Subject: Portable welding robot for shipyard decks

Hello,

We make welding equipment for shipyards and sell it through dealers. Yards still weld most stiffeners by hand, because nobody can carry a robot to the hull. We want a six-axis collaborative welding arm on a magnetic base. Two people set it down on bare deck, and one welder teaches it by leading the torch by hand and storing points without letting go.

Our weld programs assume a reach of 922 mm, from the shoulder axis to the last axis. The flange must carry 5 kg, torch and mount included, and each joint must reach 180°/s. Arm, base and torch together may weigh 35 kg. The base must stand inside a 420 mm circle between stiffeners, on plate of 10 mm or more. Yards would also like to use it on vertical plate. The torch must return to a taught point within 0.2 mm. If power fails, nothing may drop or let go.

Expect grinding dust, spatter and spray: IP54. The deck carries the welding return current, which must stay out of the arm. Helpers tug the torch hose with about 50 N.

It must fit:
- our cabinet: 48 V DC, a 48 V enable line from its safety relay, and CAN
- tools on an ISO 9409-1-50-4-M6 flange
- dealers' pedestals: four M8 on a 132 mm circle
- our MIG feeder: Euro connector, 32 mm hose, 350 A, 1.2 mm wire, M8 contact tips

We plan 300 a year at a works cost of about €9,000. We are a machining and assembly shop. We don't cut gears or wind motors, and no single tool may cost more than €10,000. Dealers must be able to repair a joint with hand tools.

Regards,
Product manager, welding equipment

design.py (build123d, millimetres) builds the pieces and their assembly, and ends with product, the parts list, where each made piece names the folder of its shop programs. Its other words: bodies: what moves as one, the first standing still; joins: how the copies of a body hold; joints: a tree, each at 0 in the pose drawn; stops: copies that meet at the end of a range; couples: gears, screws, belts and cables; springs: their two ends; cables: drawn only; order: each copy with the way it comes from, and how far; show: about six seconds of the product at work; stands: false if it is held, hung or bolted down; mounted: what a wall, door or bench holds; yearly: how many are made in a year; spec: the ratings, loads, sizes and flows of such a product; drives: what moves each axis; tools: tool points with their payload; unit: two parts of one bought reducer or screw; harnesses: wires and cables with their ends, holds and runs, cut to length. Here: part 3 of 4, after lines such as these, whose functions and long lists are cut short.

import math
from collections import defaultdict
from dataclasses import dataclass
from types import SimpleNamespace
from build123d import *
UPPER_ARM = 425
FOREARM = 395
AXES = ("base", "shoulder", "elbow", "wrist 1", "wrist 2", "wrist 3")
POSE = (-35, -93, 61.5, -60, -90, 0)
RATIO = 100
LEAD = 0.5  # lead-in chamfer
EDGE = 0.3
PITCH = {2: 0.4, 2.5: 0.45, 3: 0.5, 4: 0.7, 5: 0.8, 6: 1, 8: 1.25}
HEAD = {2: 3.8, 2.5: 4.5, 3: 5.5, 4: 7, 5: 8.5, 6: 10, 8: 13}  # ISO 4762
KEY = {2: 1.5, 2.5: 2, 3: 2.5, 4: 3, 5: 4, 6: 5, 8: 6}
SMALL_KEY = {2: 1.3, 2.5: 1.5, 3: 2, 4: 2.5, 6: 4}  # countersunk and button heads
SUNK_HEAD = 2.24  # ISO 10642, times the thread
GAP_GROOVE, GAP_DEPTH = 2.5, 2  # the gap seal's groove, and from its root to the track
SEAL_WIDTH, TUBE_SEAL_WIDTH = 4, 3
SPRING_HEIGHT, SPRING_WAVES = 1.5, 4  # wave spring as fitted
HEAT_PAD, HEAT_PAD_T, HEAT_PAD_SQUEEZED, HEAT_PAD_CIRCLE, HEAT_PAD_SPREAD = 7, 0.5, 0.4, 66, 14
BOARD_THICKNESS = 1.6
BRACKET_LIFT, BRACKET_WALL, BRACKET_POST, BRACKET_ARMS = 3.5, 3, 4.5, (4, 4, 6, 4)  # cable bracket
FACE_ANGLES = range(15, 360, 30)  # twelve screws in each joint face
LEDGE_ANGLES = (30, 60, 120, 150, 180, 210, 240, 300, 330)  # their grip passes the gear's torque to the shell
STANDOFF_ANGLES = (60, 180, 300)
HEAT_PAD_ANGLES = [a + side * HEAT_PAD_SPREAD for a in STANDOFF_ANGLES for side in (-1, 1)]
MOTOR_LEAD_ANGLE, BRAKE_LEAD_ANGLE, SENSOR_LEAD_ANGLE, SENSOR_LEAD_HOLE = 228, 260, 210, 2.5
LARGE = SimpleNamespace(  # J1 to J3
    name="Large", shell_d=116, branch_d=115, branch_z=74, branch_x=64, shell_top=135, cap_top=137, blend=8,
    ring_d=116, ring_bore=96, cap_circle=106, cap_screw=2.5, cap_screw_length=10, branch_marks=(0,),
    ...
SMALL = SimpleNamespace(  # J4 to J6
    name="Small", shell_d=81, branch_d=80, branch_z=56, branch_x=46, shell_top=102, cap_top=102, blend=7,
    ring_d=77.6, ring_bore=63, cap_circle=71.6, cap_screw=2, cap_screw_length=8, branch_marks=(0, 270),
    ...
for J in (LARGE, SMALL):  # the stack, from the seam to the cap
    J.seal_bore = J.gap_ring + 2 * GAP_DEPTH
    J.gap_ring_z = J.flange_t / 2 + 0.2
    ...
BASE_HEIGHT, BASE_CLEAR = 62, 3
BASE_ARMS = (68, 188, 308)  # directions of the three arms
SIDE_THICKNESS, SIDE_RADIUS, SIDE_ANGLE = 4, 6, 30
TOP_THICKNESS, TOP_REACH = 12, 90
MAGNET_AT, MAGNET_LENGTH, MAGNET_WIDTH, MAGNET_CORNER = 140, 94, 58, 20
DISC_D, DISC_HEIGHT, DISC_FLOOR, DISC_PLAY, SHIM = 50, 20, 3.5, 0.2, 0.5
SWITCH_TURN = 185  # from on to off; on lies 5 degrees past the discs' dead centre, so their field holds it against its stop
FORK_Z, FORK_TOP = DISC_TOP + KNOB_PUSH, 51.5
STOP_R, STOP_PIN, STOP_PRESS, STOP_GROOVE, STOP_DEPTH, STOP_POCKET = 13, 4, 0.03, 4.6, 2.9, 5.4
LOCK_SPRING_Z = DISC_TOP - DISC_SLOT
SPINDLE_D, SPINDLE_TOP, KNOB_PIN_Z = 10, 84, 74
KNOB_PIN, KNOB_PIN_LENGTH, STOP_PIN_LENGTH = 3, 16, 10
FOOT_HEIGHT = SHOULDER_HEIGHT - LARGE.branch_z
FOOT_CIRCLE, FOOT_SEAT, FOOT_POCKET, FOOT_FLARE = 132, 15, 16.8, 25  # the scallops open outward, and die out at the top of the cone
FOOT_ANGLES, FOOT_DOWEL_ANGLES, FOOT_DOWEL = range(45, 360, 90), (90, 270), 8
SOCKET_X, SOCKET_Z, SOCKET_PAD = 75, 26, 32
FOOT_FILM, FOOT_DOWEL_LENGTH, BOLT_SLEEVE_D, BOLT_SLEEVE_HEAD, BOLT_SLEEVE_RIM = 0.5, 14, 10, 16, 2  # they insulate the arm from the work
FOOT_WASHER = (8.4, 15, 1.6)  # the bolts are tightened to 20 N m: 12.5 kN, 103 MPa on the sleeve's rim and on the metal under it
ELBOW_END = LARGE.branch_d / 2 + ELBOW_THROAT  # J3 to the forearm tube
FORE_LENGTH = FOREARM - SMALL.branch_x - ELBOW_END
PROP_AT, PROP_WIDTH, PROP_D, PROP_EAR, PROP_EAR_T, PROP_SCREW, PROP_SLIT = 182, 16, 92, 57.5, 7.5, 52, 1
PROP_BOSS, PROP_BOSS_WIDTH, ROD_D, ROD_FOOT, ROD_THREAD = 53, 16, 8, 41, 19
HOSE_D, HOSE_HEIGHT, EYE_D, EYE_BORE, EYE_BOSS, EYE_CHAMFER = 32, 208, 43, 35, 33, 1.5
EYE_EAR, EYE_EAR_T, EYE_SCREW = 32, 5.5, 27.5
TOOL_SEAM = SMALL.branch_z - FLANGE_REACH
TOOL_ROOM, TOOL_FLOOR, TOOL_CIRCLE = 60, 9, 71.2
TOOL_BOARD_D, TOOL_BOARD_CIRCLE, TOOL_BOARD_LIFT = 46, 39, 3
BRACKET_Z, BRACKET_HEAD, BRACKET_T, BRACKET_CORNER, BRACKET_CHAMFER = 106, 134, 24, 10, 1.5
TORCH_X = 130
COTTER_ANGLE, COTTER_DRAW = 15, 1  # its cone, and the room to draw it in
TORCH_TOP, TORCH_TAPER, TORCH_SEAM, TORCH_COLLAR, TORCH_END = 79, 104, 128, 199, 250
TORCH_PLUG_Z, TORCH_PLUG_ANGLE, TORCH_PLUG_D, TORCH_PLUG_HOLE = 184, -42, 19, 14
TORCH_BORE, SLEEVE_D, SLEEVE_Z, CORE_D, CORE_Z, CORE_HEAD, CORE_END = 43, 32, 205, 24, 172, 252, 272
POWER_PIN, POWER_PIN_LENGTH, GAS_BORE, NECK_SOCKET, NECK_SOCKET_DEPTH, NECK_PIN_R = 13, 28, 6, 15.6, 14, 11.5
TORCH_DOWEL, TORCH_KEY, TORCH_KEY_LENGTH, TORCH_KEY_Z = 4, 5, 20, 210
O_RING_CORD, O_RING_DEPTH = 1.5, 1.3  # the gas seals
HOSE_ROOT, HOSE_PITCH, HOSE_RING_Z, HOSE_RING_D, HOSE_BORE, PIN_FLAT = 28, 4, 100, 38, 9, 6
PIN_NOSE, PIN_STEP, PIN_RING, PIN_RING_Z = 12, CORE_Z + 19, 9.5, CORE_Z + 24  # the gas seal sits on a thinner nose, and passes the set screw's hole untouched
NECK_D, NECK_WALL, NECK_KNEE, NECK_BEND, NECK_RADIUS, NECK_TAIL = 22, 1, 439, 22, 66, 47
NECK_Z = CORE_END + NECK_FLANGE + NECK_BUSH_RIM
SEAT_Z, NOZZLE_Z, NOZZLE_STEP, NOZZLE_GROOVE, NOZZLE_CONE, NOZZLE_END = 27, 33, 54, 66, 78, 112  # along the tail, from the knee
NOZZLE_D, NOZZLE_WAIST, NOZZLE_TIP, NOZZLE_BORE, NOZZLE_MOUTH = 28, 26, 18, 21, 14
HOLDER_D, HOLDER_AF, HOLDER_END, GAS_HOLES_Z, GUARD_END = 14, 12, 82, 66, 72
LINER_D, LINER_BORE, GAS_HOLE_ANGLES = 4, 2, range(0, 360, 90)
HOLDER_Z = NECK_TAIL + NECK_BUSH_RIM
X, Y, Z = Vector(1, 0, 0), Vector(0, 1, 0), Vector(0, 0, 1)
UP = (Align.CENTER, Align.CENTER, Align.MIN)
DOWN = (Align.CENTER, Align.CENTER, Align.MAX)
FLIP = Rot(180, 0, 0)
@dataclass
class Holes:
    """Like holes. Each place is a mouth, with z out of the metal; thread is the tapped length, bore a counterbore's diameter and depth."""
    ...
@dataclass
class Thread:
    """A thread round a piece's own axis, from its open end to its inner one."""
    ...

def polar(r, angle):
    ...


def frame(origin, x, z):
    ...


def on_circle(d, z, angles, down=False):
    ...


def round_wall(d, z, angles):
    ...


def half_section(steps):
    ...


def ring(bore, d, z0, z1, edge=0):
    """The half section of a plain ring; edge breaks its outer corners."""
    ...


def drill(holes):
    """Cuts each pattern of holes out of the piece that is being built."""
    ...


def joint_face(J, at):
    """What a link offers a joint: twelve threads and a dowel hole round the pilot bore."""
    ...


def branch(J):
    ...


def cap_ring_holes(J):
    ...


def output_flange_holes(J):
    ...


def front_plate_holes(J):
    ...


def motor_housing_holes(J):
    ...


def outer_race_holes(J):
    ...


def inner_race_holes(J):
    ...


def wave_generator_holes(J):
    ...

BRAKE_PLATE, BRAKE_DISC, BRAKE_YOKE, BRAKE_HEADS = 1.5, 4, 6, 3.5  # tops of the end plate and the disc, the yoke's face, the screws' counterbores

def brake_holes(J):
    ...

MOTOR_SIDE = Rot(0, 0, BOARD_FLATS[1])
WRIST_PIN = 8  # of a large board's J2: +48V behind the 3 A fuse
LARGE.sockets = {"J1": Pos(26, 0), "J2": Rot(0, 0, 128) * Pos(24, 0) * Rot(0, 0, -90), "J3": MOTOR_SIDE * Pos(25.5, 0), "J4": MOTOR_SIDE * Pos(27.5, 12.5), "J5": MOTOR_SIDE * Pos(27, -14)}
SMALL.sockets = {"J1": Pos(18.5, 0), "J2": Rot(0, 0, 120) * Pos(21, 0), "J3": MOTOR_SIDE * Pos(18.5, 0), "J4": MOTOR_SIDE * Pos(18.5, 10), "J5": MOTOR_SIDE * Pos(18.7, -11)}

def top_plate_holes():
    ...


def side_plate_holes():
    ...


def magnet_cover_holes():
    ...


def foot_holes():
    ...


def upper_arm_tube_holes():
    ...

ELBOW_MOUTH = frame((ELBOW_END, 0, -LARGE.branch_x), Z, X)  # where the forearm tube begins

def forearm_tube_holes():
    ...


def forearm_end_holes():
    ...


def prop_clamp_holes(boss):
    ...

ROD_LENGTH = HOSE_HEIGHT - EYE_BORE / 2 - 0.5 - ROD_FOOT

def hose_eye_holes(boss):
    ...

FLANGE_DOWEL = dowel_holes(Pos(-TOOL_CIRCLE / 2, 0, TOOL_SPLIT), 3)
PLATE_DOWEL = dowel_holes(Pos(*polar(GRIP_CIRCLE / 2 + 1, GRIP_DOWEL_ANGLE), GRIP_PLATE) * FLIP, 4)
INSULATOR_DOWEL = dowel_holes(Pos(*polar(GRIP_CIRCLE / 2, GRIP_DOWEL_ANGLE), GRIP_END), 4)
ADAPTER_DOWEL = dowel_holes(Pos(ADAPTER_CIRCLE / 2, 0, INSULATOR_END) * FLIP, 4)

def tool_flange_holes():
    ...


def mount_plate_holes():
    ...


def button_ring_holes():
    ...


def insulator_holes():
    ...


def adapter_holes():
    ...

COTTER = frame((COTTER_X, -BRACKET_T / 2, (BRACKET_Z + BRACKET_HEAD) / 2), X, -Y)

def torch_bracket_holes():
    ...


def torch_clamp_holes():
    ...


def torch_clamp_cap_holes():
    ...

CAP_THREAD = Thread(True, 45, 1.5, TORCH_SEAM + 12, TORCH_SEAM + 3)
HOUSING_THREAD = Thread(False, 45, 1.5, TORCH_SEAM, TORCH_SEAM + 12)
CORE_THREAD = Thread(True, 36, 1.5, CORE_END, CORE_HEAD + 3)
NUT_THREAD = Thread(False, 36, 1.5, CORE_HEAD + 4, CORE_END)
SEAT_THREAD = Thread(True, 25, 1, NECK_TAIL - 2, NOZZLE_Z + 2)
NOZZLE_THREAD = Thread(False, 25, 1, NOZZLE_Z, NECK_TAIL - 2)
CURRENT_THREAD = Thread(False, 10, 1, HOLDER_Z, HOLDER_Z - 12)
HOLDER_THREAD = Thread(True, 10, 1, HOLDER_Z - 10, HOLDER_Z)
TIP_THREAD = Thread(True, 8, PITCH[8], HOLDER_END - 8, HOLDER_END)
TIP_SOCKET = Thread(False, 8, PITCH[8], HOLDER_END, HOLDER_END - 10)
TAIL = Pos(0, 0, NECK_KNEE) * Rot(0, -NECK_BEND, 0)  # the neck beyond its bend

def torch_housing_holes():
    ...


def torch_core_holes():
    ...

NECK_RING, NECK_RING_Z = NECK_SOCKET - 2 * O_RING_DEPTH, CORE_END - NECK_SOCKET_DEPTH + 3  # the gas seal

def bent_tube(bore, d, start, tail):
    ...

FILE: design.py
def nozzle_seat_steps():
    t, bore = SEAT_THREAD, NECK_D + 0.1
    return [(bore, SEAT_Z, EDGE), (NOZZLE_D, SEAT_Z, 1), (NOZZLE_D, NOZZLE_Z, LEAD), (t.d - 1.3, NOZZLE_Z), (t.d - 1.3, t.end), (t.d, t.end), (t.d, t.start, 0.6), (bore, t.start)]


def make_nozzle_seat():
    with BuildPart() as part:
        revolve(half_section(nozzle_seat_steps()))
    return part.part


def gas_nozzle_steps():
    t = NOZZLE_THREAD
    return [(t.d, t.start), (NOZZLE_D, t.start, LEAD), (NOZZLE_D, NOZZLE_STEP), (NOZZLE_WAIST, NOZZLE_STEP + 1), (NOZZLE_WAIST, NOZZLE_CONE), (NOZZLE_TIP, NOZZLE_END, LEAD),
            (NOZZLE_MOUTH, NOZZLE_END), (NOZZLE_MOUTH, NOZZLE_END - 18), (NOZZLE_BORE - 2, NOZZLE_END - 23), (NOZZLE_BORE - 2, GUARD_END + 0.3), (NOZZLE_BORE, GUARD_END + 0.3),
            (NOZZLE_BORE, t.end + 6), (t.d + 0.2, t.end + 6), (t.d + 0.2, t.end), (t.d, t.end)]


def make_gas_nozzle():
    with BuildPart() as part:
        revolve(half_section(gas_nozzle_steps()))
        revolve(half_section(ring(NOZZLE_WAIST - 1, NOZZLE_D, NOZZLE_GROOVE, NOZZLE_GROOVE + 1.5)), mode=Mode.SUBTRACT)
    return part.part


def make_tip_holder():
    """Its shoulder is tightened onto the copper tube, metal to metal; a throat centres the liner behind the tip."""
    t, socket, throat = HOLDER_THREAD, TIP_SOCKET, LINER_D + 0.3
    with BuildPart() as part:
        revolve(half_section([(GAS_BORE, t.start, 1.2), (t.d, t.start, LEAD), (t.d, HOLDER_Z), (HOLDER_D, HOLDER_Z), (HOLDER_D, HOLDER_END, LEAD), (socket.d, HOLDER_END),
                              (socket.d, socket.end), (throat, socket.end), (throat, socket.end - 2), (GAS_BORE, socket.end - 4)]))
        drill({"gas": Holes(round_wall(HOLDER_D, GAS_HOLES_Z, GAS_HOLE_ANGLES), 2.5, 4.5, through=True)})
        with BuildSketch(Plane.XY.offset(GUARD_END)):  # spanner flats
            with PolarLocations(HOLDER_AF / 2 + 1, 2):
                Rectangle(2, HOLDER_D)
        extrude(amount=HOLDER_END - GUARD_END, mode=Mode.SUBTRACT)
    return part.part


def make_contact_tip():
    """M8 x 35, for 1.2 mm wire."""
    with BuildPart() as part:
        revolve(half_section([(1.4, TIP_THREAD.start, 0.8), (8, TIP_THREAD.start, LEAD), (8, HOLDER_END), (10, HOLDER_END), (10, HOLDER_END + 12), (6, NOZZLE_END - 3), (1.4, NOZZLE_END - 3)]))
    return part.part


def make_spatter_guard():
    with BuildPart() as part:
        revolve(half_section(ring(HOLDER_D + 0.2, NOZZLE_BORE - 1, HOLDER_Z, GUARD_END, EDGE)))
        revolve(half_section(ring(HOLDER_D, HOLDER_D + 3, GAS_HOLES_Z - 3, GUARD_END)), mode=Mode.SUBTRACT)  # the gas leaves through this gap
    return part.part


def make_wire_liner():
    """One length from its nipple in the Euro plug to the tip; drawn as far as it lies in the torch."""
    return bent_tube(LINER_BORE, LINER_D, TORCH_TOP, TIP_THREAD.start)


def corrugations(d, z, count):
    """A hose's ribs, as steps of a half section from z onward; d is their crest."""
    rib = ((d, 0.25), (HOSE_ROOT, 0.25), (HOSE_ROOT, 0.75), (d, 0.75))
    return [(across, z + HOSE_PITCH * (k + part)) for k in range(count) for across, part in rib]


def make_hose_end():
    """The hose's corrugated sleeve, power cable and pin, as far as they lie in the torch. The gas flows round the liner."""
    end, sleeve_end = CORE_Z + POWER_PIN_LENGTH, HOSE_RING_Z + 3 * HOSE_PITCH
    with BuildPart() as part:
        revolve(half_section([(HOSE_BORE, TORCH_TOP), (HOSE_D, TORCH_TOP), *corrugations(HOSE_D, HOSE_RING_Z - 5 * HOSE_PITCH, 8), (HOSE_D, sleeve_end), (17, sleeve_end),
                              (17, CORE_Z - 28), (21, CORE_Z - 28), (21, CORE_Z), (POWER_PIN, CORE_Z), (POWER_PIN, PIN_STEP, EDGE), (PIN_NOSE, PIN_STEP), (PIN_NOSE, end, 1),
                              (GAS_BORE, end), (GAS_BORE, CORE_Z - 20), (HOSE_BORE, CORE_Z - 28)]))
        revolve(half_section(ring(PIN_RING, PIN_NOSE, PIN_RING_Z - GAP_GROOVE / 2, PIN_RING_Z + GAP_GROOVE / 2)), mode=Mode.SUBTRACT)
        with Locations(*round_wall(2 * PIN_FLAT, TORCH_PLUG_Z, [TORCH_PLUG_ANGLE])):  # the set screw's sunk flat
            Box(7, POWER_PIN, 2, align=UP, mode=Mode.SUBTRACT)
    return part.part


def make_hose_ring():
    """One half. It lies in two corrugations, and passes the hose's pull to the torch cap."""
    d, top = HOSE_RING_D - 0.1, HOSE_RING_Z + 2 * HOSE_PITCH
    with BuildPart() as part:
        revolve(half_section([(d, HOSE_RING_Z, LEAD), (HOSE_D, HOSE_RING_Z), *corrugations(HOSE_D, HOSE_RING_Z, 2), (HOSE_D, top), (d, top)]), revolution_arc=179)
    return part.part


def make_euro_plug():
    """The Euro central connector that goes into the wire feeder."""
    with BuildPart() as part:
        revolve(half_section([(0, 0), (36, 0), (44, 60), (44, 95), (54, 95, 2), (54, 120, 2), (40, 120), (40, 112), (12, 112), (12, 135, 1), (0, 135)]))
    return part.part


def make_torch_plug():
    """Closes the way to the screw that locks the hose."""
    with BuildPart() as part:
        revolve(half_section([(0, -4), (TORCH_PLUG_HOLE + 0.5, -4, LEAD), (TORCH_PLUG_HOLE + 0.5, 0), (TORCH_PLUG_D, 0), (TORCH_PLUG_D, 3, 0.8), (8, 3), (8, 2), (0, 2)]))
    return part.part


# ---- Switches and connectors

def make_button_body(thread, head, length):
    with BuildPart() as part:
        revolve(half_section([(0, -length), (thread, -length, LEAD), (thread, 0), (head, 0), (head, 1.8, 0.6), (thread - 2.8, 1.8), (thread - 2.8, -0.4),
                              (thread - 1.6, -0.4), (thread - 1.6, -1.4), (0, -1.4)]))
    return part.part


def make_button_cap(thread):
    with BuildPart() as part:
        revolve(half_section([(0, -1.4), (thread - 1.8, -1.4), (thread - 1.8, -0.4), (thread - 3, -0.4), (thread - 3, 2.2, EDGE), (0, 2.2)]))
    return part.part


def make_fitting(thread, length, af, collar, nose, height, bore=0):
    """A socket or gland: its thread in the wall, a hexagon, and a round nose."""
    with BuildPart() as part:
        revolve(half_section([(bore, -length), (thread, -length, LEAD), (thread, 0.5), (nose, 1), (nose, height, LEAD), (bore, height)]))
        with BuildSketch():
            RegularPolygon(af / 2, 6, major_radius=False)
            Circle(nose / 2 - 1, mode=Mode.SUBTRACT)
        extrude(amount=collar)
    return part.part


def make_angled_plug(nose, seat, reach, d, knee, arm):
    """Its ring stands on the socket's hexagon, round the nose; the cable leaves along x."""
    with BuildPart() as part:
        revolve(half_section([(nose, seat), (d + 1.5, seat, LEAD), (d + 1.5, reach + 1, LEAD), (d, reach + 1), (d, knee + d / 2, 1.5), (0, knee + d / 2), (0, reach), (nose, reach)]))
        tail = frame((0, 0, knee), Z, X)
        revolve(tail * half_section([(0, 0), (d - 2, 0), (d - 2, 0.6 * arm), (0.6 * d, arm), (0, arm)]), tail.z_axis)
    return part.part


BASE_SOCKET = dict(thread=20, length=12, af=24, collar=4, nose=17, height=14)
BASE_PLUG = dict(nose=17, seat=4, reach=14, d=21, knee=28, arm=42)
TOOL_SOCKET = dict(thread=10, length=10, af=12, collar=4, nose=8, height=10)
TOOL_PLUG = dict(nose=8, seat=4, reach=10, d=11, knee=18, arm=22)
GLAND = dict(thread=10, length=8, af=12, collar=8, nose=10, height=12, bore=4)
TOOL_BUTTON = dict(thread=12, head=15, length=10)
SEAM_BUTTON = dict(thread=8, head=10, length=13)


# ---- Standard parts

def key_socket(af, z):
    with BuildSketch(Plane.XY.offset(z)) as socket:
        RegularPolygon(af / 2, 6, major_radius=False)
    return socket.sketch


def make_cap_screw(d, length):
    """ISO 4762."""
    with BuildPart() as part:
        revolve(half_section([(0, -length), (d, -length, 0.12 * d), (d, 0), (HEAD[d], 0), (HEAD[d], d, 0.1 * d), (0, d)]))
        extrude(key_socket(KEY[d], d), -0.55 * d, mode=Mode.SUBTRACT)
    return part.part


def make_sunk_screw(d, length):
    """ISO 10642."""
    with BuildPart() as part:
        revolve(half_section([(0, -length), (d, -length, 0.1 * d), (d, (1 - SUNK_HEAD) * d / 2), (SUNK_HEAD * d, 0), (0, 0)]))
        extrude(key_socket(SMALL_KEY[d], 0), -0.44 * d, mode=Mode.SUBTRACT)
    return part.part


def make_button_screw(d, length):
    """ISO 7380."""
    head, high = {2.5: 4.7, 3: 5.7, 4: 7.6, 6: 10.5}[d], 0.55 * d
    with BuildPart() as part:
        revolve(half_section([(0, -length), (d, -length, 0.1 * d), (d, 0), (head, 0), (head, 0.15 * high), (0.9 * head, 0.45 * high), (0.7 * head, 0.78 * high), (0.46 * head, high), (0, high)]))
        extrude(key_socket(SMALL_KEY[d], high), -0.6 * high, mode=Mode.SUBTRACT)
    return part.part


def make_set_screw(d, length):
    """ISO 4026."""
    with BuildPart() as part:
        revolve(half_section([(0, -length), (d, -length, 0.1 * d), (d, 0), (0, 0)]))
        extrude(key_socket(d / 2, 0), -0.4 * d, mode=Mode.SUBTRACT)
    return part.part


def make_dowel(d, length):
    """ISO 2338."""
    with BuildPart() as part:
        revolve(half_section(ring(0, d, 0, length, 0.1 * d)))
    return part.part


LOCK_NUT, WASHER = 4, 4  # heights


def make_lock_nut():
    """ISO 4035 M8."""
    with BuildPart() as part:
        extrude(key_socket(13, 0), LOCK_NUT)
        Hole(ROD_D / 2)
    return part.part


def make_nut():
    """ISO 4032 M4."""
    with BuildPart() as part:
        extrude(Rot(0, 0, 30) * key_socket(7, 0), 3.2)
        Hole(2)
    return part.part


def make_washer():
    """DIN 7349 M8; it spans the bracket's bore and presses the bracket onto the stud's shoulder."""
    return make_spacer(8.4, 21, WASHER)


def make_spacer(bore, d, length):
    with BuildPart() as part:
        revolve(half_section(ring(bore, d, 0, length)))
    return part.part


def make_o_ring(bore):
    with BuildPart() as part:
        Torus((bore + O_RING_CORD) / 2, O_RING_CORD / 2)
    return part.part


STANDOFF_THREAD = 6


def make_standoff(J):
    with BuildPart() as part:
        extrude(Rot(0, 0, 30) * key_socket(J.standoff_af, 0), J.standoff)
        Cylinder(J.small_screw / 2, STANDOFF_THREAD, align=DOWN)
        with Locations((0, 0, J.standoff)):
            Hole(J.small_screw / 2, STANDOFF_THREAD)
    return part.part


# ---- Pieces

PIECES = {}
ALLOY, CASTING, SHEET_ALLOY, PROFILE = "aluminium 6061-T6", "aluminium A356", "aluminium 5052-H32", "aluminium 6063-T6"
WHITE, YELLOW, BRIGHT, BLACK = "#f0f0ee paint", "#e0b422 paint", "aluminium", "black paint"


def made(name, material, finish, *threads):
    PIECES[name] = {"folder": name.lower().replace(" ", "_"), "material": material, "finish": finish, **({"threads": list(threads)} if threads else {})}


def bought(name, unit, material, finish, grams, *threads, **more):
    PIECES[name] = {"bought": unit, "material": material, "finish": finish, "grams": grams, **({"threads": list(threads)} if threads else {}), **more}


def listed(t, at=Pos()):
    return {"male": t.male, "d": t.d, "pitch": t.pitch, "from": point(at, 0, 0, t.start), "to": point(at, 0, 0, t.end)}


def listed_holes(h):
    return [listed(Thread(False, h.d, h.pitch, -h.bore[1], -h.thread), at) for at in h.places]


def point(at, x, y, z):
    return [round(v, 3) for v in (at * Pos(x, y, z)).position]


def heading(at, v):
    return [round(c, 6) for c in (at * Pos(v)).position - at.position]


def joint_part(J, name, unit, material, finish, grams, *threads, **more):
    """grams: of the large and of the small one."""
    bought(f"{J.name} {name}", unit, material, finish, grams[J is SMALL], *threads, **more)


def brake_parts(J, kind, torque):
    unit = f"thin spring-applied brake {torque} N m, 48 V, {J.brake_d} x {J.brake_length}"
    for name, material, finish, grams in (("yoke", "mild steel S235", "zinc steel", (110, 41)), ("coil", "copper, potted", "copper", (31, 8)),
                                          ("armature", "mild steel S235", "nitrided grey steel", (25, 12)), ("disc", "steel disc with linings", "black linings", (11, 6))):
        bought(f"{kind} brake {name}", unit, material, finish, grams[J is SMALL])


brake_parts(LARGE, "Base", 1.3)  # holds the stretched arm when the base is on a wall; a harder stop would twist the magnets on the deck
brake_parts(LARGE, "Large", 2)
brake_parts(SMALL, "Small", 0.32)

for J, gear, motor, bearings, free_height, preload in (
        (LARGE, "140 N m without end, 87 at the catalogue's 2000 rpm, peak 204", "1.73 N m, 11.5 A, twice that for seconds, 3000 rpm", ("6808", "6806", "6703"), 2.4, 155),
        (SMALL, "14 N m without end, 10 at the catalogue's 2000 rpm, peak 36", "0.25 N m, 1.8 A, 3000 rpm", ("6705", "6704", "6700"), 2, 55)):
    size = J.name
    made(f"{size} shell", CASTING, WHITE)
    made(f"{size} wear ring", ALLOY, "#55554e anodised aluminium")
    made(f"{size} gap seal", "rubber NBR", "black rubber")
    made(f"{size} cover", "PC-ABS", "#e6e6e2 plastic")
    made(f"{size} cap ring", "PC-ABS", "#e04820 plastic")
    made(f"{size} cap gasket", "foam", "black foam")
    made(f"{size} output flange", "steel C45", "blackened steel")
    made(f"{size} wire tube", "stainless steel 304", "stainless steel")
    made(f"{size} encoder hub", ALLOY, BRIGHT)
    made(f"{size} front plate", "aluminium 7075-T6", BRIGHT)
    made(f"{size} motor housing", ALLOY, BRIGHT)
    made(f"{size} input shaft", "steel C45", "blackened steel")
    made(f"{size} cable bracket", "PA6-GF30", "#e8e0c8 plastic")
    made(f"{size} drive board", "FR4", "green")
    unit = f"strain wave reducer, high-torque hat unit {J.size} with crossed roller bearing, {RATIO} to 1, {gear}"
    joint_part(J, "flexspline", unit, "alloy steel", "bright steel", (120, 41))
    joint_part(J, "roller bearing outer ring", unit, "bearing steel", "ground steel", (445, 146), *listed_holes(outer_race_holes(J)["keepers"]))
    joint_part(J, "roller bearing inner ring", unit, "bearing steel", "ground steel", (400, 107), *listed_holes(inner_race_holes(J)["spline"]))
    joint_part(J, "crossed rollers", unit, "bearing steel", "bright steel", (12, 4.7))
    joint_part(J, "circular spline", unit, "ductile iron", "grey steel", (165, 37))
    joint_part(J, "wave generator", unit, "bearing steel", "bright steel", (124, 20))
    unit = f"frameless torque motor {J.stator_d} x {J.stack}, bore {J.rotor_bore}, {motor}, 48 V, with thermistor"
    joint_part(J, "stator", unit, "laminated silicon steel", "steel", (264, 52))
    joint_part(J, "windings", unit, "copper, potted", "copper", (75, 31))
    joint_part(J, "rotor", unit, "steel ring with neodymium magnets", "nickel", (148, 32))
    for end, code, sizes, grams in zip(("front", "rear", "tail"), bearings, (J.front_bearing, J.rear_bearing, J.tail_bearing), ((16, 3.2), (13, 2.7), (2, 0.95))):
        for which in ("outer", "inner"):
            joint_part(J, f"{end} bearing {which} ring", "shielded thin section bearing {}, {} x {} x {}".format(code, *sizes), "bearing steel", "ground steel", grams)
    joint_part(J, "rotor encoder ring", f"magnetic encoder ring {J.rotor_ring[1]}, 10 pole pairs, bonded, on a steel hub", "mild steel S235", "black steel", (36, 29))
    joint_part(J, "output encoder ring", f"magnetic nonius encoder disc {J.output_ring}, 32 and 31 pole pairs, on a steel carrier", "mild steel S235", "black steel", (10, 8))
    joint_part(J, "shaft seal", f"shaft seal {J.front_bearing[0]} x {J.seal_d} x {SEAL_WIDTH}", "rubber NBR", "black rubber", (2, 1))
    joint_part(J, "wave spring", f"wave spring washer for a {J.rear_bearing[1]} mm bore, {SPRING_WAVES} waves, free height {free_height}, {preload} N at {SPRING_HEIGHT}",
               "spring steel", "bright steel", (1.4, 0.35), flexible=True)
    joint_part(J, "tube seal", f"shaft seal {J.tube_d} x {J.tube_seal_d} x {TUBE_SEAL_WIDTH}", "rubber NBR", "black rubber", (0.5, 0.2))
    joint_part(J, "encoder shim", f"precision shim ring {J.tube_d + 0.5} x {J.encoder_hub}, from a set of 0.1 to 0.9 in steps of 0.05", "stainless steel 304", "stainless steel", (0.55, 0.27))
    joint_part(J, "ledge pin", f"hardened diamond locating pin, head {J.ledge_pin}, shank {J.dowel} m6, {J.ledge_pin_length} long", "hardened steel", "ground steel", (1.6, 0.75))
bought("Small standoff", f"male-female hexagon standoff M{SMALL.small_screw} x {SMALL.standoff} + {STANDOFF_THREAD}, brass", "brass", "brass", 3.6,
       *(listed(Thread(male, SMALL.small_screw, PITCH[SMALL.small_screw], z, z - STANDOFF_THREAD)) for male, z in ((True, 0), (False, SMALL.standoff))))
bought("Heat pad", f"insulating thermal gap pad {HEAT_PAD} x {HEAT_PAD} x {HEAT_PAD_T}, 6 W/m K, adhesive on one side", "silicone, ceramic filled", "#8fa0b4 rubber", 0.08)

made("Base top plate", SHEET_ALLOY, YELLOW)
made("Base side plate", SHEET_ALLOY, YELLOW)
made("Magnet housing", "mild steel S235", "nickel")
made("Magnet cover", ALLOY, "#a82434 paint")
PIECES["Magnet cover screw"] = {"bought": "ISO4762 M4x20", "finish": "stainless steel"}
made("Magnet spindle", "stainless steel 303", "stainless steel")
made("Magnet shim", "brass C260", "brass")
bought("Fixed magnet", "N52 disc magnet 50 x 20, magnetised across", "neodymium", "nickel", 294)
bought("Turning magnet", "N52 disc magnet 50 x 20 with a drive slot, magnetised across", "neodymium", "nickel", 282)
bought("Cross knob", "cross knob 54, bore 10, for a cross pin", "PA6-GF30", "black plastic", 24)
bought("Stop pin", "hardened dowel pin 4 m6 x 10, steel, ISO 8734", "hardened steel", "ground steel", 1)
bought("Knob pin", "slotted steel spring pin, 3 x 16, 0.6 wall", "spring steel", "blackened steel", 0.53)
made("Lock spring", "stainless steel 304", "stainless steel")
made("Foot", CASTING, WHITE)
made("Foot film", "PET", "white plastic")
bought("Bolt sleeve", "insulating flanged sleeve for M8, 8.4 x 9.8 x 16.5, flange 16 x 2", "glass epoxy G10", "#dcdcc8 plastic", 1.1)
bought("Foot washer", "hardened washer ISO 7092 M8, 300 HV, {} x {} x {}".format(*FOOT_WASHER), "hardened steel", "blackened steel", 1.5)
bought("Ceramic dowel", "zirconia locating pin 8 x 14", "ceramic", "white ceramic", 4.2)
made("Upper arm tube", PROFILE, WHITE)
made("Upper arm flange", ALLOY, BRIGHT)
made("Band", "rubber EPDM", "#92959a rubber")
made("Elbow", CASTING, WHITE)
made("Forearm tube", PROFILE, WHITE)
made("Forearm end", ALLOY, BRIGHT)
made("Prop clamp", ALLOY, BLACK, *listed_holes(prop_clamp_holes(True)["rod"]))
made("Prop clamp strap", ALLOY, BLACK)
ROD_THREADS = (Thread(True, ROD_D, PITCH[ROD_D], 0, ROD_THREAD), Thread(True, ROD_D, PITCH[ROD_D], ROD_LENGTH, ROD_LENGTH - ROD_THREAD))
made("Prop rod", "alloy steel 42CrMo4", "blackened steel", *map(listed, ROD_THREADS))
made("Hose eye", "acetal (POM)", "black plastic", *listed_holes(hose_eye_holes(True)["rod"]))
made("Hose eye cap", "acetal (POM)", "black plastic")
for name in ("Tool ring", "Tool flange", "Mount plate", "Button ring", "Adapter", "Torch bracket", "Torch clamp", "Torch clamp cap"):
    made(name, ALLOY, BRIGHT)
made("Tool board", "FR4", "green")
made("Insulator", "phenolic laminate", "black plastic")
made("Cotter", "stainless steel 303", "stainless steel")
made("Torch cap", ALLOY, BRIGHT, listed(CAP_THREAD))
made("Torch housing", ALLOY, BRIGHT, listed(HOUSING_THREAD))
made("Torch sleeve", "phenolic laminate", "#6b4526 plastic")
made("Torch core", "brass C360", "brass", listed(CORE_THREAD))
bought("Torch key", "glass epoxy pin 5 x 20", "glass epoxy G10", "#dcdcc8 plastic", 0.7)
NECK = "MIG swan neck 22 degrees, 350 A, gas cooled, with its nut"
bought("Neck nut", NECK, "brass C360", "brass", 85, listed(NUT_THREAD))
bought("Nut grip", NECK, "PA6-GF30", "#c42a26 plastic", 48)
bought("Neck plug", NECK, "brass C360", "brass", 78)
bought("Neck tube", NECK, "stainless steel 304", "stainless steel", 108)
bought("Current tube", NECK, "copper", "copper", 156, listed(CURRENT_THREAD, TAIL))
bought("Neck sleeve", NECK, "glass fibre braid", "white", 30)
bought("Root bush", NECK, "phenolic laminate", "#6b4526 plastic", 4)
bought("Neck bush", NECK, "ceramic", "white ceramic", 4.3)
bought("Nozzle seat", NECK, "brass C360", "nickel", 21, listed(SEAT_THREAD))
bought("Gas nozzle", "MIG gas nozzle, conical, 14 mouth, screwed", "copper", "nickel", 124, listed(NOZZLE_THREAD))
bought("Tip holder", "MIG tip holder for M8 tips, with spanner flats", "brass C360", "brass", 36, listed(HOLDER_THREAD), listed(TIP_SOCKET))
bought("Contact tip", "MIG contact tip M8 for 1.2 mm wire", "copper", "copper", 16, listed(TIP_THREAD))
bought("Spatter guard", "ceramic spatter guard 20 x 23", "ceramic", "white ceramic", 9)
bought("Wire liner", "spiral torch liner 2 x 4 for 1.2 mm wire", "spring steel", "steel", 25, flexible=True)
bought("Hose end", "MIG torch hose 350 A, power pin end", "copper in rubber", "black rubber", 150)
bought("Hose ring", "half of a retaining clip for 32 mm corrugated conduit", "PA6", "black plastic", 1.9)
bought("Euro plug", "Euro central connector for a MIG torch", "PA6", "black plastic", 220)
bought("Torch plug", "soft hole plug 14", "TPE", "black plastic", 1)
PIECES["Neck seal"] = {"bought": f"ORING {NECK_RING:g}x{O_RING_CORD}"}
PIECES["Pin seal"] = {"bought": f"ORING {PIN_RING}x{O_RING_CORD}"}
PIECES["Lock nut"] = {"bought": "ISO4035 M8", "finish": "blackened steel"}
PIECES["Nut"] = {"bought": "ISO4032 M4", "finish": "stainless steel"}
bought("Washer", "heavy washer DIN 7349 M8, 8.4 x 21 x 4", "steel C45", "zinc steel", 9.2)
for name, kind, socket, pitch, grams in (("Base", "M17 hybrid, 6 pins, 60 V, 14 A", BASE_SOCKET, 1.5, (35, 45)), ("Tool", "M8, 4 pins, 30 V, 3 A", TOOL_SOCKET, 0.75, (6, 8))):
    nose, ends = socket["nose"], (socket["collar"], socket["height"])
    bought(f"{name} socket", f"panel socket {kind}, with leads", "brass, nickel plated", "nickel", grams[0],
           listed(Thread(True, socket["thread"], pitch, 0, -socket["length"])), listed(Thread(True, nose, 1, *ends[::-1])))
    bought(f"{name} plug", f"angled cable plug {kind}, with coupling ring", "PA6", "black plastic", grams[1], listed(Thread(False, nose, 1, *ends)))  # only its ring turns; drawn as one piece
bought("Cable gland", "brass cable gland M10 x 1", "brass, nickel plated", "nickel", 7, listed(Thread(True, GLAND["thread"], 1, 0, -GLAND["length"])))
bought("Board spacer", "spacer sleeve 2.7 x 5 x 3", "brass", "brass", 0.3)
for name, sizes, grams in (("Tool button", TOOL_BUTTON, 5), ("Seam button", SEAM_BUTTON, 3)):
    unit = f"panel push button {sizes['thread']} mm, momentary, short body, solder tags, 1 A"
    bought(name, unit, "stainless steel 304", "stainless steel", grams, listed(Thread(True, sizes["thread"], 0.75, 0, -sizes["length"])))
    bought(f"{name} cap", unit, "stainless steel 304", "stainless steel", grams / 6)


# ---- Frames. OUTPUT[k] turns with the link that joint k's gear is bolted to, SHELL[k] with its own shell

FOOT = Pos(0, 0, BASE_HEIGHT + FOOT_FILM) * Rot(0, 0, -POSE[0])
OUTPUT, SHELL = [None] * 6, [None] * 6
OUTPUT[0] = FOOT * Pos(0, 0, FOOT_HEIGHT)
SHELL[0] = OUTPUT[0] * Rot(0, 0, POSE[0] - 90)
OUTPUT[1] = SHELL[0] * branch(LARGE)
SHELL[1] = OUTPUT[1] * Rot(0, 0, POSE[1] + 180)
SHELL[2] = SHELL[1] * Pos(UPPER_ARM, 0, 0) * Rot(0, 0, 180)
OUTPUT[2] = SHELL[2] * Rot(0, 0, POSE[2] + 180)
SHELL[3] = OUTPUT[2] * Pos(FOREARM, 0, SMALL.branch_z - LARGE.branch_x) * Rot(0, 180, 0)
OUTPUT[3] = SHELL[3] * Rot(0, 0, -POSE[3] - 180)
SHELL[4] = OUTPUT[3] * branch(SMALL).inverse()
OUTPUT[4] = SHELL[4] * Rot(0, 0, -POSE[4] - 90)
SHELL[5] = OUTPUT[4] * branch(SMALL).inverse()
OUTPUT[5] = SHELL[5] * Rot(0, 0, 180 - POSE[5])
FORE = OUTPUT[2] * ELBOW_MOUTH
PROP = FORE * Pos(0, 0, PROP_AT - ELBOW_END)
TOOL = OUTPUT[5] * Pos(0, 0, TOOL_SEAM) * FLIP
TORCH = TOOL * Pos(TORCH_X, 0, 0)
MAGNETS = [Rot(0, 0, a) * Pos(MAGNET_AT, 0, 0) for a in BASE_ARMS]
SOCKET = FOOT * foot_holes()["socket"].places[0]
TOOL_BOARD = TOOL * Pos(0, 0, -TOOL_FLOOR - TOOL_BOARD_LIFT) * FLIP
EURO_PLUG = frame((700, 60, 27), Z, Y)
SIZES = (LARGE,) * 3 + (SMALL,) * 3
LINKS = ("frame", "shoulder link", "upper arm", "forearm", "wrist link 1", "wrist link 2", "tool")
SHELL_LINK = [LINKS[k + (k < 2)] for k in range(6)]
OUTPUT_LINK = [LINKS[k + (k >= 2)] for k in range(6)]


# ---- Assembly

PLACES, BODIES, JOINS, GROUPS = defaultdict(list), {link: [] for link in LINKS}, [], []
STANDARDS = {"Cap screw": "ISO4762 M", "Sunk screw": "ISO10642 M", "Button screw": "ISO7380 M", "Set screw": "ISO4026 M", "Dowel": "ISO2338 "}


def standard(kind, d, length):
    """Screws in metal go in with thread locker; cap screws are of class 12.9, but the foot's four of 8.8."""
    name = f"{kind} {'M' * (kind != 'Dowel')}{d}x{length}"
    PIECES[name] = {"bought": f"{STANDARDS[kind]}{d}x{length}", "finish": "blackened steel" if kind == "Cap screw" else "stainless steel"}
    return name


def copy(piece, body, at):
    PLACES[piece].append(at)
    name = f"{piece}-{len(PLACES[piece])}"
    BODIES.setdefault(body, []).append(name)
    return name


def seats(holes, lift=0):
    """Where the heads bear: on the counterbores' floors, or on the mouths."""
    return [at * Pos(0, 0, lift - holes.bore[1]) for at in holes.places]


class Bench:
    """A group that is built aside; places and ways are in its own frame."""

    def __init__(self, name, at, body):
        self.name, self.at, self.body, self.steps = name, at, body, []

    def step(self, names, way=None, travel=60, **more):
        self.steps.append({"put": names, **({"from": heading(self.at, way), "travel": travel} if way else {}), **more})

    def put(self, piece, way=None, travel=60, place=Pos(), body=None, **joins):
        name = copy(piece, body or self.body, self.at * place)
        self.step([name], way, travel)
        JOINS.extend([name, other, how] for how, other in joins.items())
        return name

    def drive(self, piece, places, travel=30, body=None):
        """Screws, pins and fittings, each along its own axis."""
        names, ways = [copy(piece, body or self.body, self.at * at) for at in places], defaultdict(list)
        for name, at in zip(names, places):
            ways[tuple(heading(at, Z))].append(name)
        for way, some in ways.items():
            self.step(some, Vector(way), travel)
        return names

    def pin(self, holes, length, owner, proud):
        for name in self.drive(standard("Dowel", round(holes.d), length), seats(holes, proud - length)):
            JOINS.append([name, owner, "press"])

    def fit(self, group, way=None, travel=60):
        GROUPS.append({"group": group.name, "steps": group.steps})
        self.step([f"@{group.name}"], way, travel)


MODULES = [SimpleNamespace() for _ in AXES]  # the copies that drives and wires refer to


def module(k):
    """Gear, motor, brake, encoders and board of one joint, as a unit that can be run in on the bench."""
    J, m, own, out, spin = SIZES[k], MODULES[k], SHELL_LINK[k], OUTPUT_LINK[k], f"{AXES[k]} rotor"
    size, turned = J.name, SHELL[k].inverse() * OUTPUT[k]
    bench = Bench(f"{AXES[k]} module", SHELL[k], own)

    def bearing(group, end, z, way, bodies=(own, spin)):
        rings = [copy(f"{size} {end} bearing {which} ring", body, SHELL[k] * Pos(0, 0, z)) for which, body in zip(("outer", "inner"), bodies)]
        group.step(rings, way)
        return rings

    rotor = Bench(f"{AXES[k]} rotor group", SHELL[k], spin)  # the front and rear bearings are pressed on by their inner rings, the tail bearing is glued in by its outer ring
    shaft = rotor.put(f"{size} input shaft")
    m.rotor = rotor.put(f"{size} rotor", Z, glue=shaft)
    outer, inner = bearing(rotor, "front", J.front_bearing_z, -Z)
    JOINS.append([inner, shaft, "press"])
    JOINS.append([bearing(rotor, "rear", J.rear_bearing_z, Z)[1], shaft, "press"])
    JOINS.append([bearing(rotor, "tail", J.tail_bearing_z, Z, (spin, out))[0], shaft, "glue"])
    rotor.put(f"{size} tube seal", -Z, press=shaft)

    stator = Bench(f"{AXES[k]} stator group", SHELL[k], own)
    housing = stator.put(f"{size} motor housing")
    m.stator, m.windings = (copy(f"{size} {name}", own, SHELL[k]) for name in ("stator", "windings"))
    stator.step([m.stator, m.windings], -Z)
    JOINS.append([m.stator, housing, "glue"])
    stator.put(f"{size} wave spring", -Z, place=Pos(0, 0, J.spring_z))

    output = Bench(f"{AXES[k]} output group", OUTPUT[k], out)
    flange = output.put(f"{size} output flange")
    tube = output.put(f"{size} wire tube", Z, press=flange)
    output.put(f"{size} gap seal", -Z, place=Pos(0, 0, J.gap_ring_z))

    plate = bench.put(f"{size} front plate")
    bench.put(f"{size} ledge pin", Z, 30, *seats(front_plate_holes(J)["pin"], -J.pin_seat), press=plate)
    bench.fit(rotor, Z)
    JOINS.append([outer, plate, "glue"])
    bench.put(f"{size} shaft seal", -Z, press=plate)
    m.flexspline, m.cam = copy(f"{size} flexspline", out, OUTPUT[k]), copy(f"{size} wave generator", spin, SHELL[k])
    bench.step([m.flexspline, m.cam, copy(f"{size} roller bearing outer ring", out, OUTPUT[k]),
                *[copy(f"{size} {name}", own, SHELL[k]) for name in ("circular spline", "roller bearing inner ring", "crossed rollers")]], -Z)
    bench.drive(standard("Cap screw", J.screw, J.long_screw), seats(front_plate_holes(J)["spline"]), 90)
    bench.drive(standard("Cap screw", J.small_screw, J.cam_screw_length), seats(wave_generator_holes(J)["cam"]), 50, spin)
    bench.fit(stator, Z, 80)
    bench.drive(standard("Sunk screw", J.small_screw, J.keeper_length - 2), seats(motor_housing_holes(J)["keepers"]), 80)
    if J is SMALL:
        bench.drive("Small standoff", seats(motor_housing_holes(J)["board"]))
    m.brake, *others = (copy(f"{size if k else 'Base'} brake {name}", body, SHELL[k]) for name, body in (("yoke", own), ("coil", own), ("armature", own), ("disc", spin)))
    bench.step([m.brake, *others], Z)
    bench.drive(standard("Cap screw", J.brake_screw, J.brake_screw_length), seats(brake_holes(J)["screws"]), 40)
    bench.put(f"{size} rotor encoder ring", Z, body=spin, glue=shaft)
    bench.fit(output, -Z, 130)
    bench.drive(standard("Sunk screw", J.small_screw, J.keeper_length), [turned * at for at in seats(output_flange_holes(J)["keepers"])], body=out)
    hub = bench.put(f"{size} encoder hub", Z, place=turned, body=out, glue=tube)
    bench.put(f"{size} encoder shim", Z, place=turned * Pos(0, 0, J.shim_z), body=out)
    bench.put(f"{size} output encoder ring", Z, place=turned, body=out, glue=hub)
    if J is LARGE:
        JOINS.extend([pad, housing, "glue"] for pad in bench.drive("Heat pad", on_circle(HEAT_PAD_CIRCLE, J.board_z - HEAT_PAD_SQUEEZED, HEAT_PAD_ANGLES)))
    m.board = bench.put(f"{size} drive board", Z, place=Pos(0, 0, J.board_z))
    bench.drive(standard("Button screw", J.small_screw, 6), on_circle(J.standoff_circle, J.board_top, STANDOFF_ANGLES[:1]))
    return bench


def lined_shell(k):
    bench, size = Bench(f"{AXES[k]} shell group", SHELL[k], SHELL_LINK[k]), SIZES[k].name
    MODULES[k].shell = bench.put(f"{size} shell")
    bench.put(f"{size} wear ring", -Z, 20, glue=MODULES[k].shell)
    return bench


BUILT_MODULES = [module(k) for k in range(6)]
LINED_SHELLS = [lined_shell(k) for k in range(6)]


def mount_joint(bench, k, link):
    """The module is bolted to its link; the shell slides over it and is bolted from the cap's end."""
    J = SIZES[k]
    bench.at, bench.body = OUTPUT[k], OUTPUT_LINK[k]
    bench.pin(joint_face(J, Pos())["dowel"], 2 * J.dowel + 2, link, J.dowel)
    bench.fit(BUILT_MODULES[k], Z, 20)
    bench.drive(standard("Cap screw", J.screw, J.face_screw_length), seats(outer_race_holes(J)["face"]), 130)
    bench.at, bench.body = SHELL[k], SHELL_LINK[k]
    bench.fit(LINED_SHELLS[k], Z, 140)
    bench.drive(standard("Cap screw", J.screw, J.long_screw), on_circle(J.ledge_circle, J.ledge_top, LEDGE_ANGLES), 110)
    MODULES[k].bracket = bench.put(f"{J.name} cable bracket", Z, place=Pos(0, 0, J.board_top))
    heads = on_circle(J.standoff_circle, J.board_top + BRACKET_LIFT + BRACKET_WALL, STANDOFF_ANGLES[1:])
    MODULES[k].last = bench.drive(standard("Button screw", J.small_screw, 12), heads)[-1]


def close_joint(bench, k):
    J = SIZES[k]
    bench.at, bench.body = SHELL[k], SHELL_LINK[k]
    bench.put(f"{J.name} cap gasket", Z, 20, Pos(0, 0, J.recess_z))
    bench.put(f"{J.name} cover", Z, 20)
    bench.put(f"{J.name} cap ring", Z, 20)
    bench.drive(standard("Sunk screw", J.cap_screw, J.cap_screw_length), seats(cap_ring_holes(J)["screws"]))


def magnet(k):
    bench, turns, knob = Bench(f"magnet {k + 1}", MAGNETS[k], "frame"), f"magnet rotor {k + 1}", f"magnet knob {k + 1}"
    housing = bench.put("Magnet housing")
    bench.put("Fixed magnet", Z, place=Pos(0, 0, DISC_FLOOR) * Rot(0, 0, SWITCH_TURN - 180), glue=housing)
    bench.put("Magnet shim", Z, place=Pos(0, 0, DISC_FLOOR + DISC_HEIGHT))
    bench.put("Turning magnet", Z, place=Pos(0, 0, DISC_FLOOR + DISC_HEIGHT + SHIM), body=turns)
    bench.put("Lock spring", Z, place=Pos(0, 0, LOCK_SPRING_Z), body=turns)
    key = Bench(f"spindle group {k + 1}", MAGNETS[k], knob)
    spindle = key.put("Magnet spindle")
    key.put("Stop pin", Z, place=Pos(0, STOP_R, FORK_Z), press=spindle)
    bench.fit(key, Z)
    bench.put("Magnet cover", Z)
    bench.drive("Magnet cover screw", seats(magnet_cover_holes()["screws"]))
    bench.put("Cross knob", Z, body=knob)
    bench.put("Knob pin", Y, place=frame((0, -KNOB_PIN_LENGTH / 2, KNOB_PIN_Z), X, Y), body=knob, press=spindle)
    return bench


def magnetic_base():
    bench = Bench("magnetic base", Pos(), "frame")
    top = bench.put("Base top plate", place=Rot(0, 0, BASE_ARMS[0]) * Pos(0, 0, BASE_HEIGHT - TOP_THICKNESS))
    sides = [Rot(0, 0, a + SIDE_ANGLE) for a in BASE_ARMS]
    for side in sides:
        bench.put("Base side plate", Vector(heading(side, -Y)), place=side, weld=top)  # TIG fillets underneath
    for k in range(len(MAGNETS)):
        bench.fit(magnet(k), Z, 80)
    bench.drive(standard("Button screw", 6, 12), [side * at for side in sides for at in seats(side_plate_holes()["magnets"])])
    bench.at = PLACES["Base top plate"][0]
    JOINS.extend([name, top, "glue"] for name in bench.drive("Ceramic dowel", seats(top_plate_holes()["dowels"], -FOOT_DOWEL_LENGTH / 2)))
    return bench


def foot():
    bench, holes = Bench("foot group", FOOT, "frame"), foot_holes()
    bench.put("Foot")
    bench.drive("Base socket", seats(holes["socket"]), 20)
    return bench, bench.drive(standard("Cap screw", 4, 8), seats(holes["earth"]))[0]


def push_button(bench, piece, places):
    for at in places:
        bench.step([copy(name, "tool", TOOL * at) for name in (piece, f"{piece} cap")], Vector(heading(at, Z)), 25)


def outer_arm():
    """From the tool ring inward to the elbow's shell."""
    bench = Bench("outer arm", TOOL, "tool")
    link = bench.put("Tool ring")
    bench.pin(FLANGE_DOWEL.tight, 8, link, 3)
    for k in (5, 4, 3):
        mount_joint(bench, k, link)
        link = MODULES[k].shell
    bench.at = SHELL[3] * branch(SMALL)
    bench.pin(joint_face(SMALL, Pos())["dowel"], 2 * SMALL.dowel + 2, link, SMALL.dowel)
    end = bench.put("Forearm end", Z)
    bench.drive(standard("Cap screw", 3, 12), seats(forearm_end_holes()["face"]), 40)
    bench.at = FORE
    tube = bench.put("Forearm tube", -Z, glue=end)
    elbow = bench.put("Elbow", -Z, place=ELBOW_MOUTH.inverse(), glue=tube)
    bench.drive(standard("Sunk screw", 3, 8), [at for holes in forearm_tube_holes().values() for at in seats(holes)], 15)
    mount_joint(bench, 2, elbow)
    return bench


def join_halves(bench):
    """Each flange is bolted to its shell while the driver has a straight way; then the tube is bonded between them, in a jig that holds J2 and J3 parallel."""
    ends, outer, flanges = [SHELL[k] * branch(LARGE) for k in (1, 2)], outer_arm(), []
    for group, end, k in zip((bench, outer), ends, (1, 2)):
        group.at = end
        group.pin(joint_face(LARGE, Pos())["dowel"], 2 * LARGE.dowel + 2, MODULES[k].shell, LARGE.dowel)
        flanges.append(group.put("Upper arm flange", Z))
        group.drive(standard("Cap screw", 4, 12), on_circle(LARGE.face_circle, LARGE.flange_t, FACE_ANGLES), 40)
    tube = bench.put("Upper arm tube", Z, glue=flanges[0])
    bench.fit(outer, Z, 40)
    JOINS.append([flanges[1], tube, "glue"])
    screws = bench.drive(standard("Button screw", 4, 10), seats(upper_arm_tube_holes()["screws"]), 15)
    for end in ends:
        bench.step([copy("Band", "upper arm", end)], in_place="threaded")  # it is slipped onto the bare tube beforehand, and is slid home now
    return screws[-1]


def tool_flange():
    bench, holes = Bench("tool flange group", TOOL, "tool"), tool_flange_holes()
    flange = bench.put("Tool flange")
    bench.pin(holes["pin"], 12, flange, 7)
    bench.drive("Board spacer", seats(holes["board"]))
    bench.put("Tool board", -Z, place=TOOL.inverse() * TOOL_BOARD)
    bench.drive(standard("Cap screw", 2.5, 8), seats(holes["board"], TOOL_BOARD_LIFT + BOARD_THICKNESS))
    push_button(bench, "Tool button", seats(holes["buttons"]))
    bench.drive("Tool socket", seats(holes["socket"]))
    return bench


def torch():
    neck, out = Bench("neck", TORCH, "tool"), Vector(heading(TAIL, Z))
    places = {"Root bush": Pos(0, 0, NECK_Z), "Neck bush": TAIL * Pos(0, 0, NECK_TAIL) * FLIP, "Nozzle seat": TAIL}
    neck.step([copy(name, "tool", TORCH * places.get(name, Pos())) for name, piece in PIECES.items() if piece.get("bought") == NECK])
    neck.put("Neck seal", -Z, place=Pos(0, 0, NECK_RING_Z))
    for piece in ("Tip holder", "Contact tip", "Spatter guard", "Gas nozzle"):
        neck.put(piece, out, 90, TAIL)
    bench = Bench("torch", TORCH, "tool")
    housing = bench.put("Torch housing")
    sleeve = bench.put("Torch sleeve", Z, glue=housing)
    core = bench.put("Torch core", Z, 100, glue=sleeve)
    JOINS.append([*bench.drive("Torch key", seats(torch_housing_holes()["key"], -TORCH_KEY_LENGTH)), housing, "glue"])
    bench.pin(torch_core_holes()["pin"], 8, core, 3)
    hose = Bench("hose end group", TORCH, "tool")
    end = hose.put("Hose end")
    hose.put("Pin seal", Z, place=Pos(0, 0, PIN_RING_Z))
    for turn, way in ((0, Y), (180, -Y)):
        hose.put("Hose ring", way, place=Rot(0, 0, turn), clamp=end)
    bench.fit(hose, -Z, 130)
    bench.put("Torch cap", -Z, 80)  # it has waited on the hose
    bench.drive(standard("Set screw", 6, 6), round_wall(2 * (PIN_FLAT + 6), TORCH_PLUG_Z, [TORCH_PLUG_ANGLE]))
    JOINS.append([*bench.drive("Torch plug", seats(torch_housing_holes()["plug"])), housing, "press"])
    bench.fit(neck, Z, 90)
    bench.step([copy("Wire liner", "tool", TORCH)], in_place="threaded")
    return bench


def mount_tool(bench):
    bench.at, bench.body = TOOL, "tool"
    bench.fit(tool_flange(), Z)
    bench.drive(standard("Cap screw", 3, 25), seats(tool_flange_holes()["ring"]), 40)
    grip = Bench("button ring group", TOOL, "tool")
    button_ring = grip.put("Button ring")
    for dowel in (PLATE_DOWEL, INSULATOR_DOWEL):
        grip.pin(dowel.tight, 10, button_ring, 4)
    push_button(grip, "Seam button", seats(button_ring_holes()["buttons"]))
    grip.drive("Cable gland", seats(button_ring_holes()["gland"]))
    grip.put("Mount plate", -Z)
    grip.drive(standard("Cap screw", 4, 16), seats(mount_plate_holes()["ring"]))
    bench.fit(grip, Z)
    bench.drive(standard("Cap screw", 6, 16), seats(mount_plate_holes()["iso"]), 90)
    bench.put("Insulator", Z)
    bench.drive(standard("Cap screw", 4, 16), seats(insulator_holes()["ring"]))
    adapter = Bench("adapter group", TOOL, "tool")
    adapter.pin(ADAPTER_DOWEL.tight, 10, adapter.put("Adapter"), 4)
    bench.fit(adapter, Z)
    bench.drive(standard("Cap screw", 5, 16), seats(adapter_holes()["insulator"]), 60)
    bench.put("Torch bracket", Z)
    bench.drive("Cotter", [COTTER])
    bench.drive(standard("Button screw", 6, 25), [COTTER * Pos(0, 0, COTTER_DRAW)])
    bench.put("Washer", Z, place=Pos(0, 0, BRACKET_HEAD))
    bench.drive(standard("Cap screw", 8, 16), [Pos(0, 0, BRACKET_HEAD + WASHER)])
    clamp = Bench("torch clamp group", TORCH, "tool")
    clamp.pin(torch_clamp_holes()["key"], 10, clamp.put("Torch clamp"), 3)
    bench.fit(clamp, Y)
    bench.drive(standard("Cap screw", 5, 16), seats(torch_bracket_holes()["lap"]))
    bench.fit(torch(), X)
    bench.drive("Tool plug", [TOOL.inverse() * TOOL_PLUG_AT])
    bench.at = TORCH
    bench.put("Torch clamp cap", X, clamp="Torch housing-1")
    bench.drive(standard("Cap screw", 5, 16), seats(torch_clamp_cap_holes()["screws"]), 40)
    bench.drive(standard("Set screw", 5, 10), seats(torch_clamp_cap_holes()["lock"]))


TOOL_PLUG_AT = TOOL * seats(tool_flange_holes()["socket"])[0] * Rot(0, 0, 135)
BASE_PLUG_AT = SOCKET * Rot(0, 0, -90)


def mount_prop(bench):
    bench.at, bench.body = PROP * Pos(0, 0, -PROP_WIDTH / 2), "forearm"
    bench.put("Prop clamp", Y, clamp="Forearm tube-1")
    bench.put("Prop clamp strap", -Y, place=Rot(0, 0, 180))
    ears = prop_clamp_holes(True)["ears"]
    bench.drive(standard("Button screw", 4, 20), [at * FLIP for at in seats(ears, -PROP_EAR_T)])
    bench.drive("Nut", seats(ears, PROP_SLIT + PROP_EAR_T))  # they lock the screws
    bench.at = PROP * frame((0, 0, 0), X, Y)
    rod = Bench("prop rod group", bench.at, "forearm")
    rod.put("Prop rod", place=Pos(0, 0, ROD_FOOT))
    rod.put("Lock nut", -Z, place=Pos(0, 0, PROP_BOSS))
    bench.fit(rod, Z)
    bench.at, ears = PROP * Pos(0, HOSE_HEIGHT, 0), hose_eye_holes(False)["ears"]
    bench.put("Hose eye", Y, place=Rot(0, 0, 180))
    bench.put("Hose eye cap", Y)  # over the hose
    bench.drive(standard("Button screw", 4, 16), seats(ears))
    bench.drive("Nut", [at * FLIP for at in seats(ears, -2 * EYE_EAR_T)])


LINE = Bench("robot", FOOT, "frame")
LINE.fit(magnetic_base())
LINE.put("Foot film", Z, place=Pos(0, 0, -FOOT_FILM))
FOOT_GROUP, EARTH_SCREW = foot()
LINE.fit(FOOT_GROUP, Z)
LINE.drive("Bolt sleeve", on_circle(FOOT_CIRCLE, FOOT_SEAT, FOOT_ANGLES), 100)
LINE.drive("Foot washer", on_circle(FOOT_CIRCLE, FOOT_SEAT + BOLT_SLEEVE_RIM, FOOT_ANGLES), 100)
LINE.drive(standard("Cap screw", 8, 35), on_circle(FOOT_CIRCLE, FOOT_SEAT + BOLT_SLEEVE_RIM + FOOT_WASHER[2], FOOT_ANGLES), 100)
mount_joint(LINE, 0, "Foot-1")
mount_joint(LINE, 1, MODULES[0].shell)
ARM_JOINED = join_halves(LINE)
mount_tool(LINE)
for k in range(6):
    close_joint(LINE, k)
mount_prop(LINE)
LINE.at, LINE.body = Pos(), "frame"
LINE.drive("Base plug", [BASE_PLUG_AT], 15)
LINE.put("Euro plug", Z, place=EURO_PLUG)



BUS = (("+48V", "red"), ("GND", "black"), ("PE", "green-yellow"), ("ENABLE", "orange"), ("CANL", "blue"), ("CANH", "white"))
SEAM_NETS = (("SEAM_1", "brown"), ("SEAM_2", "white"), ("GND", "blue"), ("SEAM_3", "black"))  # M8 pins 1 to 4
HARNESSES = []


def harness(name, after, ends, runs, holds=None, **conductors):
    HARNESSES.append({"name": name, "after": after, "ends": ends, "holds": holds or {}, "runs": runs, **conductors})


def end_on(owner, by, at, **more):
    """The wires leave along the place's z, side by side along its y."""
    return {"on": owner, "by": by, "at": point(at, 0, 0, 0), "out": heading(at, Z), "row": heading(at, Y), **more}


def bus_amps(amps):
    return amps, amps, 0, min(0.8, amps / 4), 0.05, 0.05


def tube_end(k):
    """From the board's plug over the tie on the axis, and out through the wire tube."""
    J, m, at = SIZES[k], MODULES[k], SHELL[k] * Pos(0, 0, SIZES[k].board_top)
    length, loop = (78, ((7, 32, 5), (20, 25, 9), (17, 10, 13.5), (6, 2.5, 15.2))) if J is LARGE else (31, ((-5, 9, 16.5),))
    tie = {"tie": m.bracket, "at": point(at, 0, 0, BRACKET_LIFT + BRACKET_WALL + BRACKET_POST / 2), "along": heading(at, Z)}
    return ({"board": m.board, "ref": "J2", "fitted_in_place": True}, {f"axis {k + 1}": tie},
            [length, *(point(at, *p) for p in loop), f"axis {k + 1}", point(SHELL[k], 0, 0, J.tube_top / 2), point(SHELL[k], 0, 0, 0)])


def branch_end(k, first=False):
    """From the board's plug down past the tie, toward the branch. first: this end is tied while the branch is still open."""
    J, m, (x, y, z) = SIZES[k], MODULES[k], SIZES[k].side_tie
    length, turn = (22, (x - 1.5, y / 2, J.board_top + 2)) if J is LARGE else (25, (x - 4.5, y, J.board_top + 15))
    tie = {"tie": m.bracket, "at": point(SHELL[k], x, y, z), "along": heading(SHELL[k], Z), **({"after": m.last} if first else {})}
    return {"board": m.board, "ref": "J1"}, {f"side {k + 1}": tie}, [length, point(SHELL[k], *turn), f"side {k + 1}", point(SHELL[k], x + 4, y / 4, J.branch_z + 5)]


def bus(name, after, first, second, length, gauge, amps, *between, fused=False, **cover):
    """One stretch of the bus, from board to board. Its wires are fine-stranded, lie loose in the short stretches, and are tied with the joint in the middle of its range."""
    (a, a_holds, a_way), (b, b_holds, b_way) = first, second
    wires = [[net, f"a.{pin}", f"b.{pin}", f"AWG{gauge if pin < 4 else 26} PTFE flex {'twisted pair ' * ('CAN' in net)}{colour}", load]
             for pin, ((net, colour), load) in enumerate(zip(BUS, bus_amps(amps)), 1)]
    if fused:
        wires[0][:2] = "WRIST>+48V", f"a.{WRIST_PIN}"
    harness(name, after, {"a": a, "b": b}, [{"via": ["a", *a_way, length, *between, *b_way[::-1], "b"], **cover}], a_holds | b_holds, wires=wires)


INLET = end_on("Base socket-1", "lead", SOCKET * Pos(0, 0, -BASE_SOCKET["length"]) * FLIP, pitch=1.6), {}, [point(FOOT, 25, 0, SOCKET_Z + 4), point(FOOT, 3, 0, 55)]
OUTLET = {"board": "Tool board-1", "ref": "J1"}, {}, [point(TOOL_BOARD, *polar(r, a), z) for r, a, z in ((16, 350, 19), (19, 60, 21), (15, 130, 22), (5, 170, 25))]
bus("Base bus", MODULES[0].last, INLET, tube_end(0), 216, 20, 5)
bus("Shoulder bus", MODULES[1].last, branch_end(0), tube_end(1), 170, 20, 4.5)
bus("Upper arm bus", ARM_JOINED, branch_end(1), branch_end(2), 408, 20, 3, point(SHELL[1], UPPER_ARM / 2, 0, LARGE.branch_z), cover="twisted")
bus("Forearm bus", MODULES[2].last, tube_end(2), branch_end(3, first=True), 540, 22, 2, point(OUTPUT[2], 20, 0, -40), point(FORE, 0, 0, 10), point(FORE, 0, 0, FORE_LENGTH), fused=True, cover="twisted")
bus("Wrist bus 1", MODULES[3].last, tube_end(3), branch_end(4), 136, 22, 1.4)
bus("Wrist bus 2", MODULES[4].last, tube_end(4), branch_end(5), 136, 22, 0.8)
bus("Tool bus", MODULES[5].last, tube_end(5), OUTLET, 175, 22, 0.2)

EARTH_SEAT = FOOT * seats(foot_holes()["earth"])[0]
harness("Earth lead", EARTH_SCREW,
        {"socket": end_on("Base socket-1", "lead", SOCKET * Pos(5, 0, -BASE_SOCKET["length"]) * FLIP),
         "foot": {"on": EARTH_SCREW, "by": "ring M4", "at": point(EARTH_SEAT, 0, 0, 0), "out": heading(EARTH_SEAT, -X), "row": heading(EARTH_SEAT, Z)}},
        [["socket", 116, point(FOOT, 10, 15, 13), "foot"]], wires=[["PE", "socket.1", "foot.1", "1 mm2 green-yellow"]])

for name, m, J, at in zip(AXES, MODULES, SIZES, SHELL):
    side, (u, v, _) = at * MOTOR_SIDE * Pos(0, 0, J.board_top), (MOTOR_SIDE.inverse() * J.sockets["J4"]).position
    length, way, gauge, amps, pins = (40, ((35, -6, -13), (44, -3, -3)), 16, 11.5, (3, 2, 1)) if J is LARGE else (50, ((27, -2, -2), (24, 0, 15)), 22, 1.5, (1, 2, 3))
    plug = {"board": m.board, "ref": "J3", "fitted_in_place": True}
    sleeve, sensor = on_circle(2 * J.lead_r, J.brake_z, [MOTOR_LEAD_ANGLE, SENSOR_LEAD_ANGLE])
    harness(f"Motor leads, {name}", m.last, {"motor": end_on(m.windings, "lead", at * sleeve, pitch=1.4), "drive": plug},
            [["motor", length, *(point(side, *p) for p in way), "drive"]],
            wires=[[net, f"motor.{k}", f"drive.{pin}", f"AWG{gauge} PTFE {colour}", amps] for k, (net, pin, colour) in enumerate(zip("UVW", pins, ("brown", "black", "grey")), 1)])
    tu, tv, _ = (MOTOR_SIDE.inverse() * J.sockets["J5"]).position
    harness(f"Thermistor leads, {name}", m.last, {"motor": end_on(m.windings, "lead", at * sensor, pitch=0.8), "drive": {"board": m.board, "ref": "J5", "fitted_in_place": True}},
            [["motor", 48, point(side, tu + 7, tv, -1), point(side, tu + 4, tv, 11), "drive"]],
            wires=[[net, f"motor.{pin}", f"drive.{pin}", "AWG28 PTFE white", 0.001] for pin, net in enumerate(("HEAT_MOTOR", "GND"), 1)])
    outlet, = on_circle(J.brake_d + 5, J.brake_z + BRAKE_YOKE + 3, [BRAKE_LEAD_ANGLE])
    harness(f"Brake leads, {name}", m.last, {"brake": end_on(m.brake, "lead", at * outlet, pitch=1), "drive": {"board": m.board, "ref": "J4"}},
            [["brake", 39 if J is LARGE else 37, point(side, u + 8, v, 0), point(side, u + 4, v, 13), "drive"]],
            wires=[[net, f"brake.{pin}", f"drive.{pin}", f"AWG26 PTFE {colour}", 0.15] for pin, net, colour in ((1, "ENABLE", "orange"), (2, "BRAKE", "violet"))])
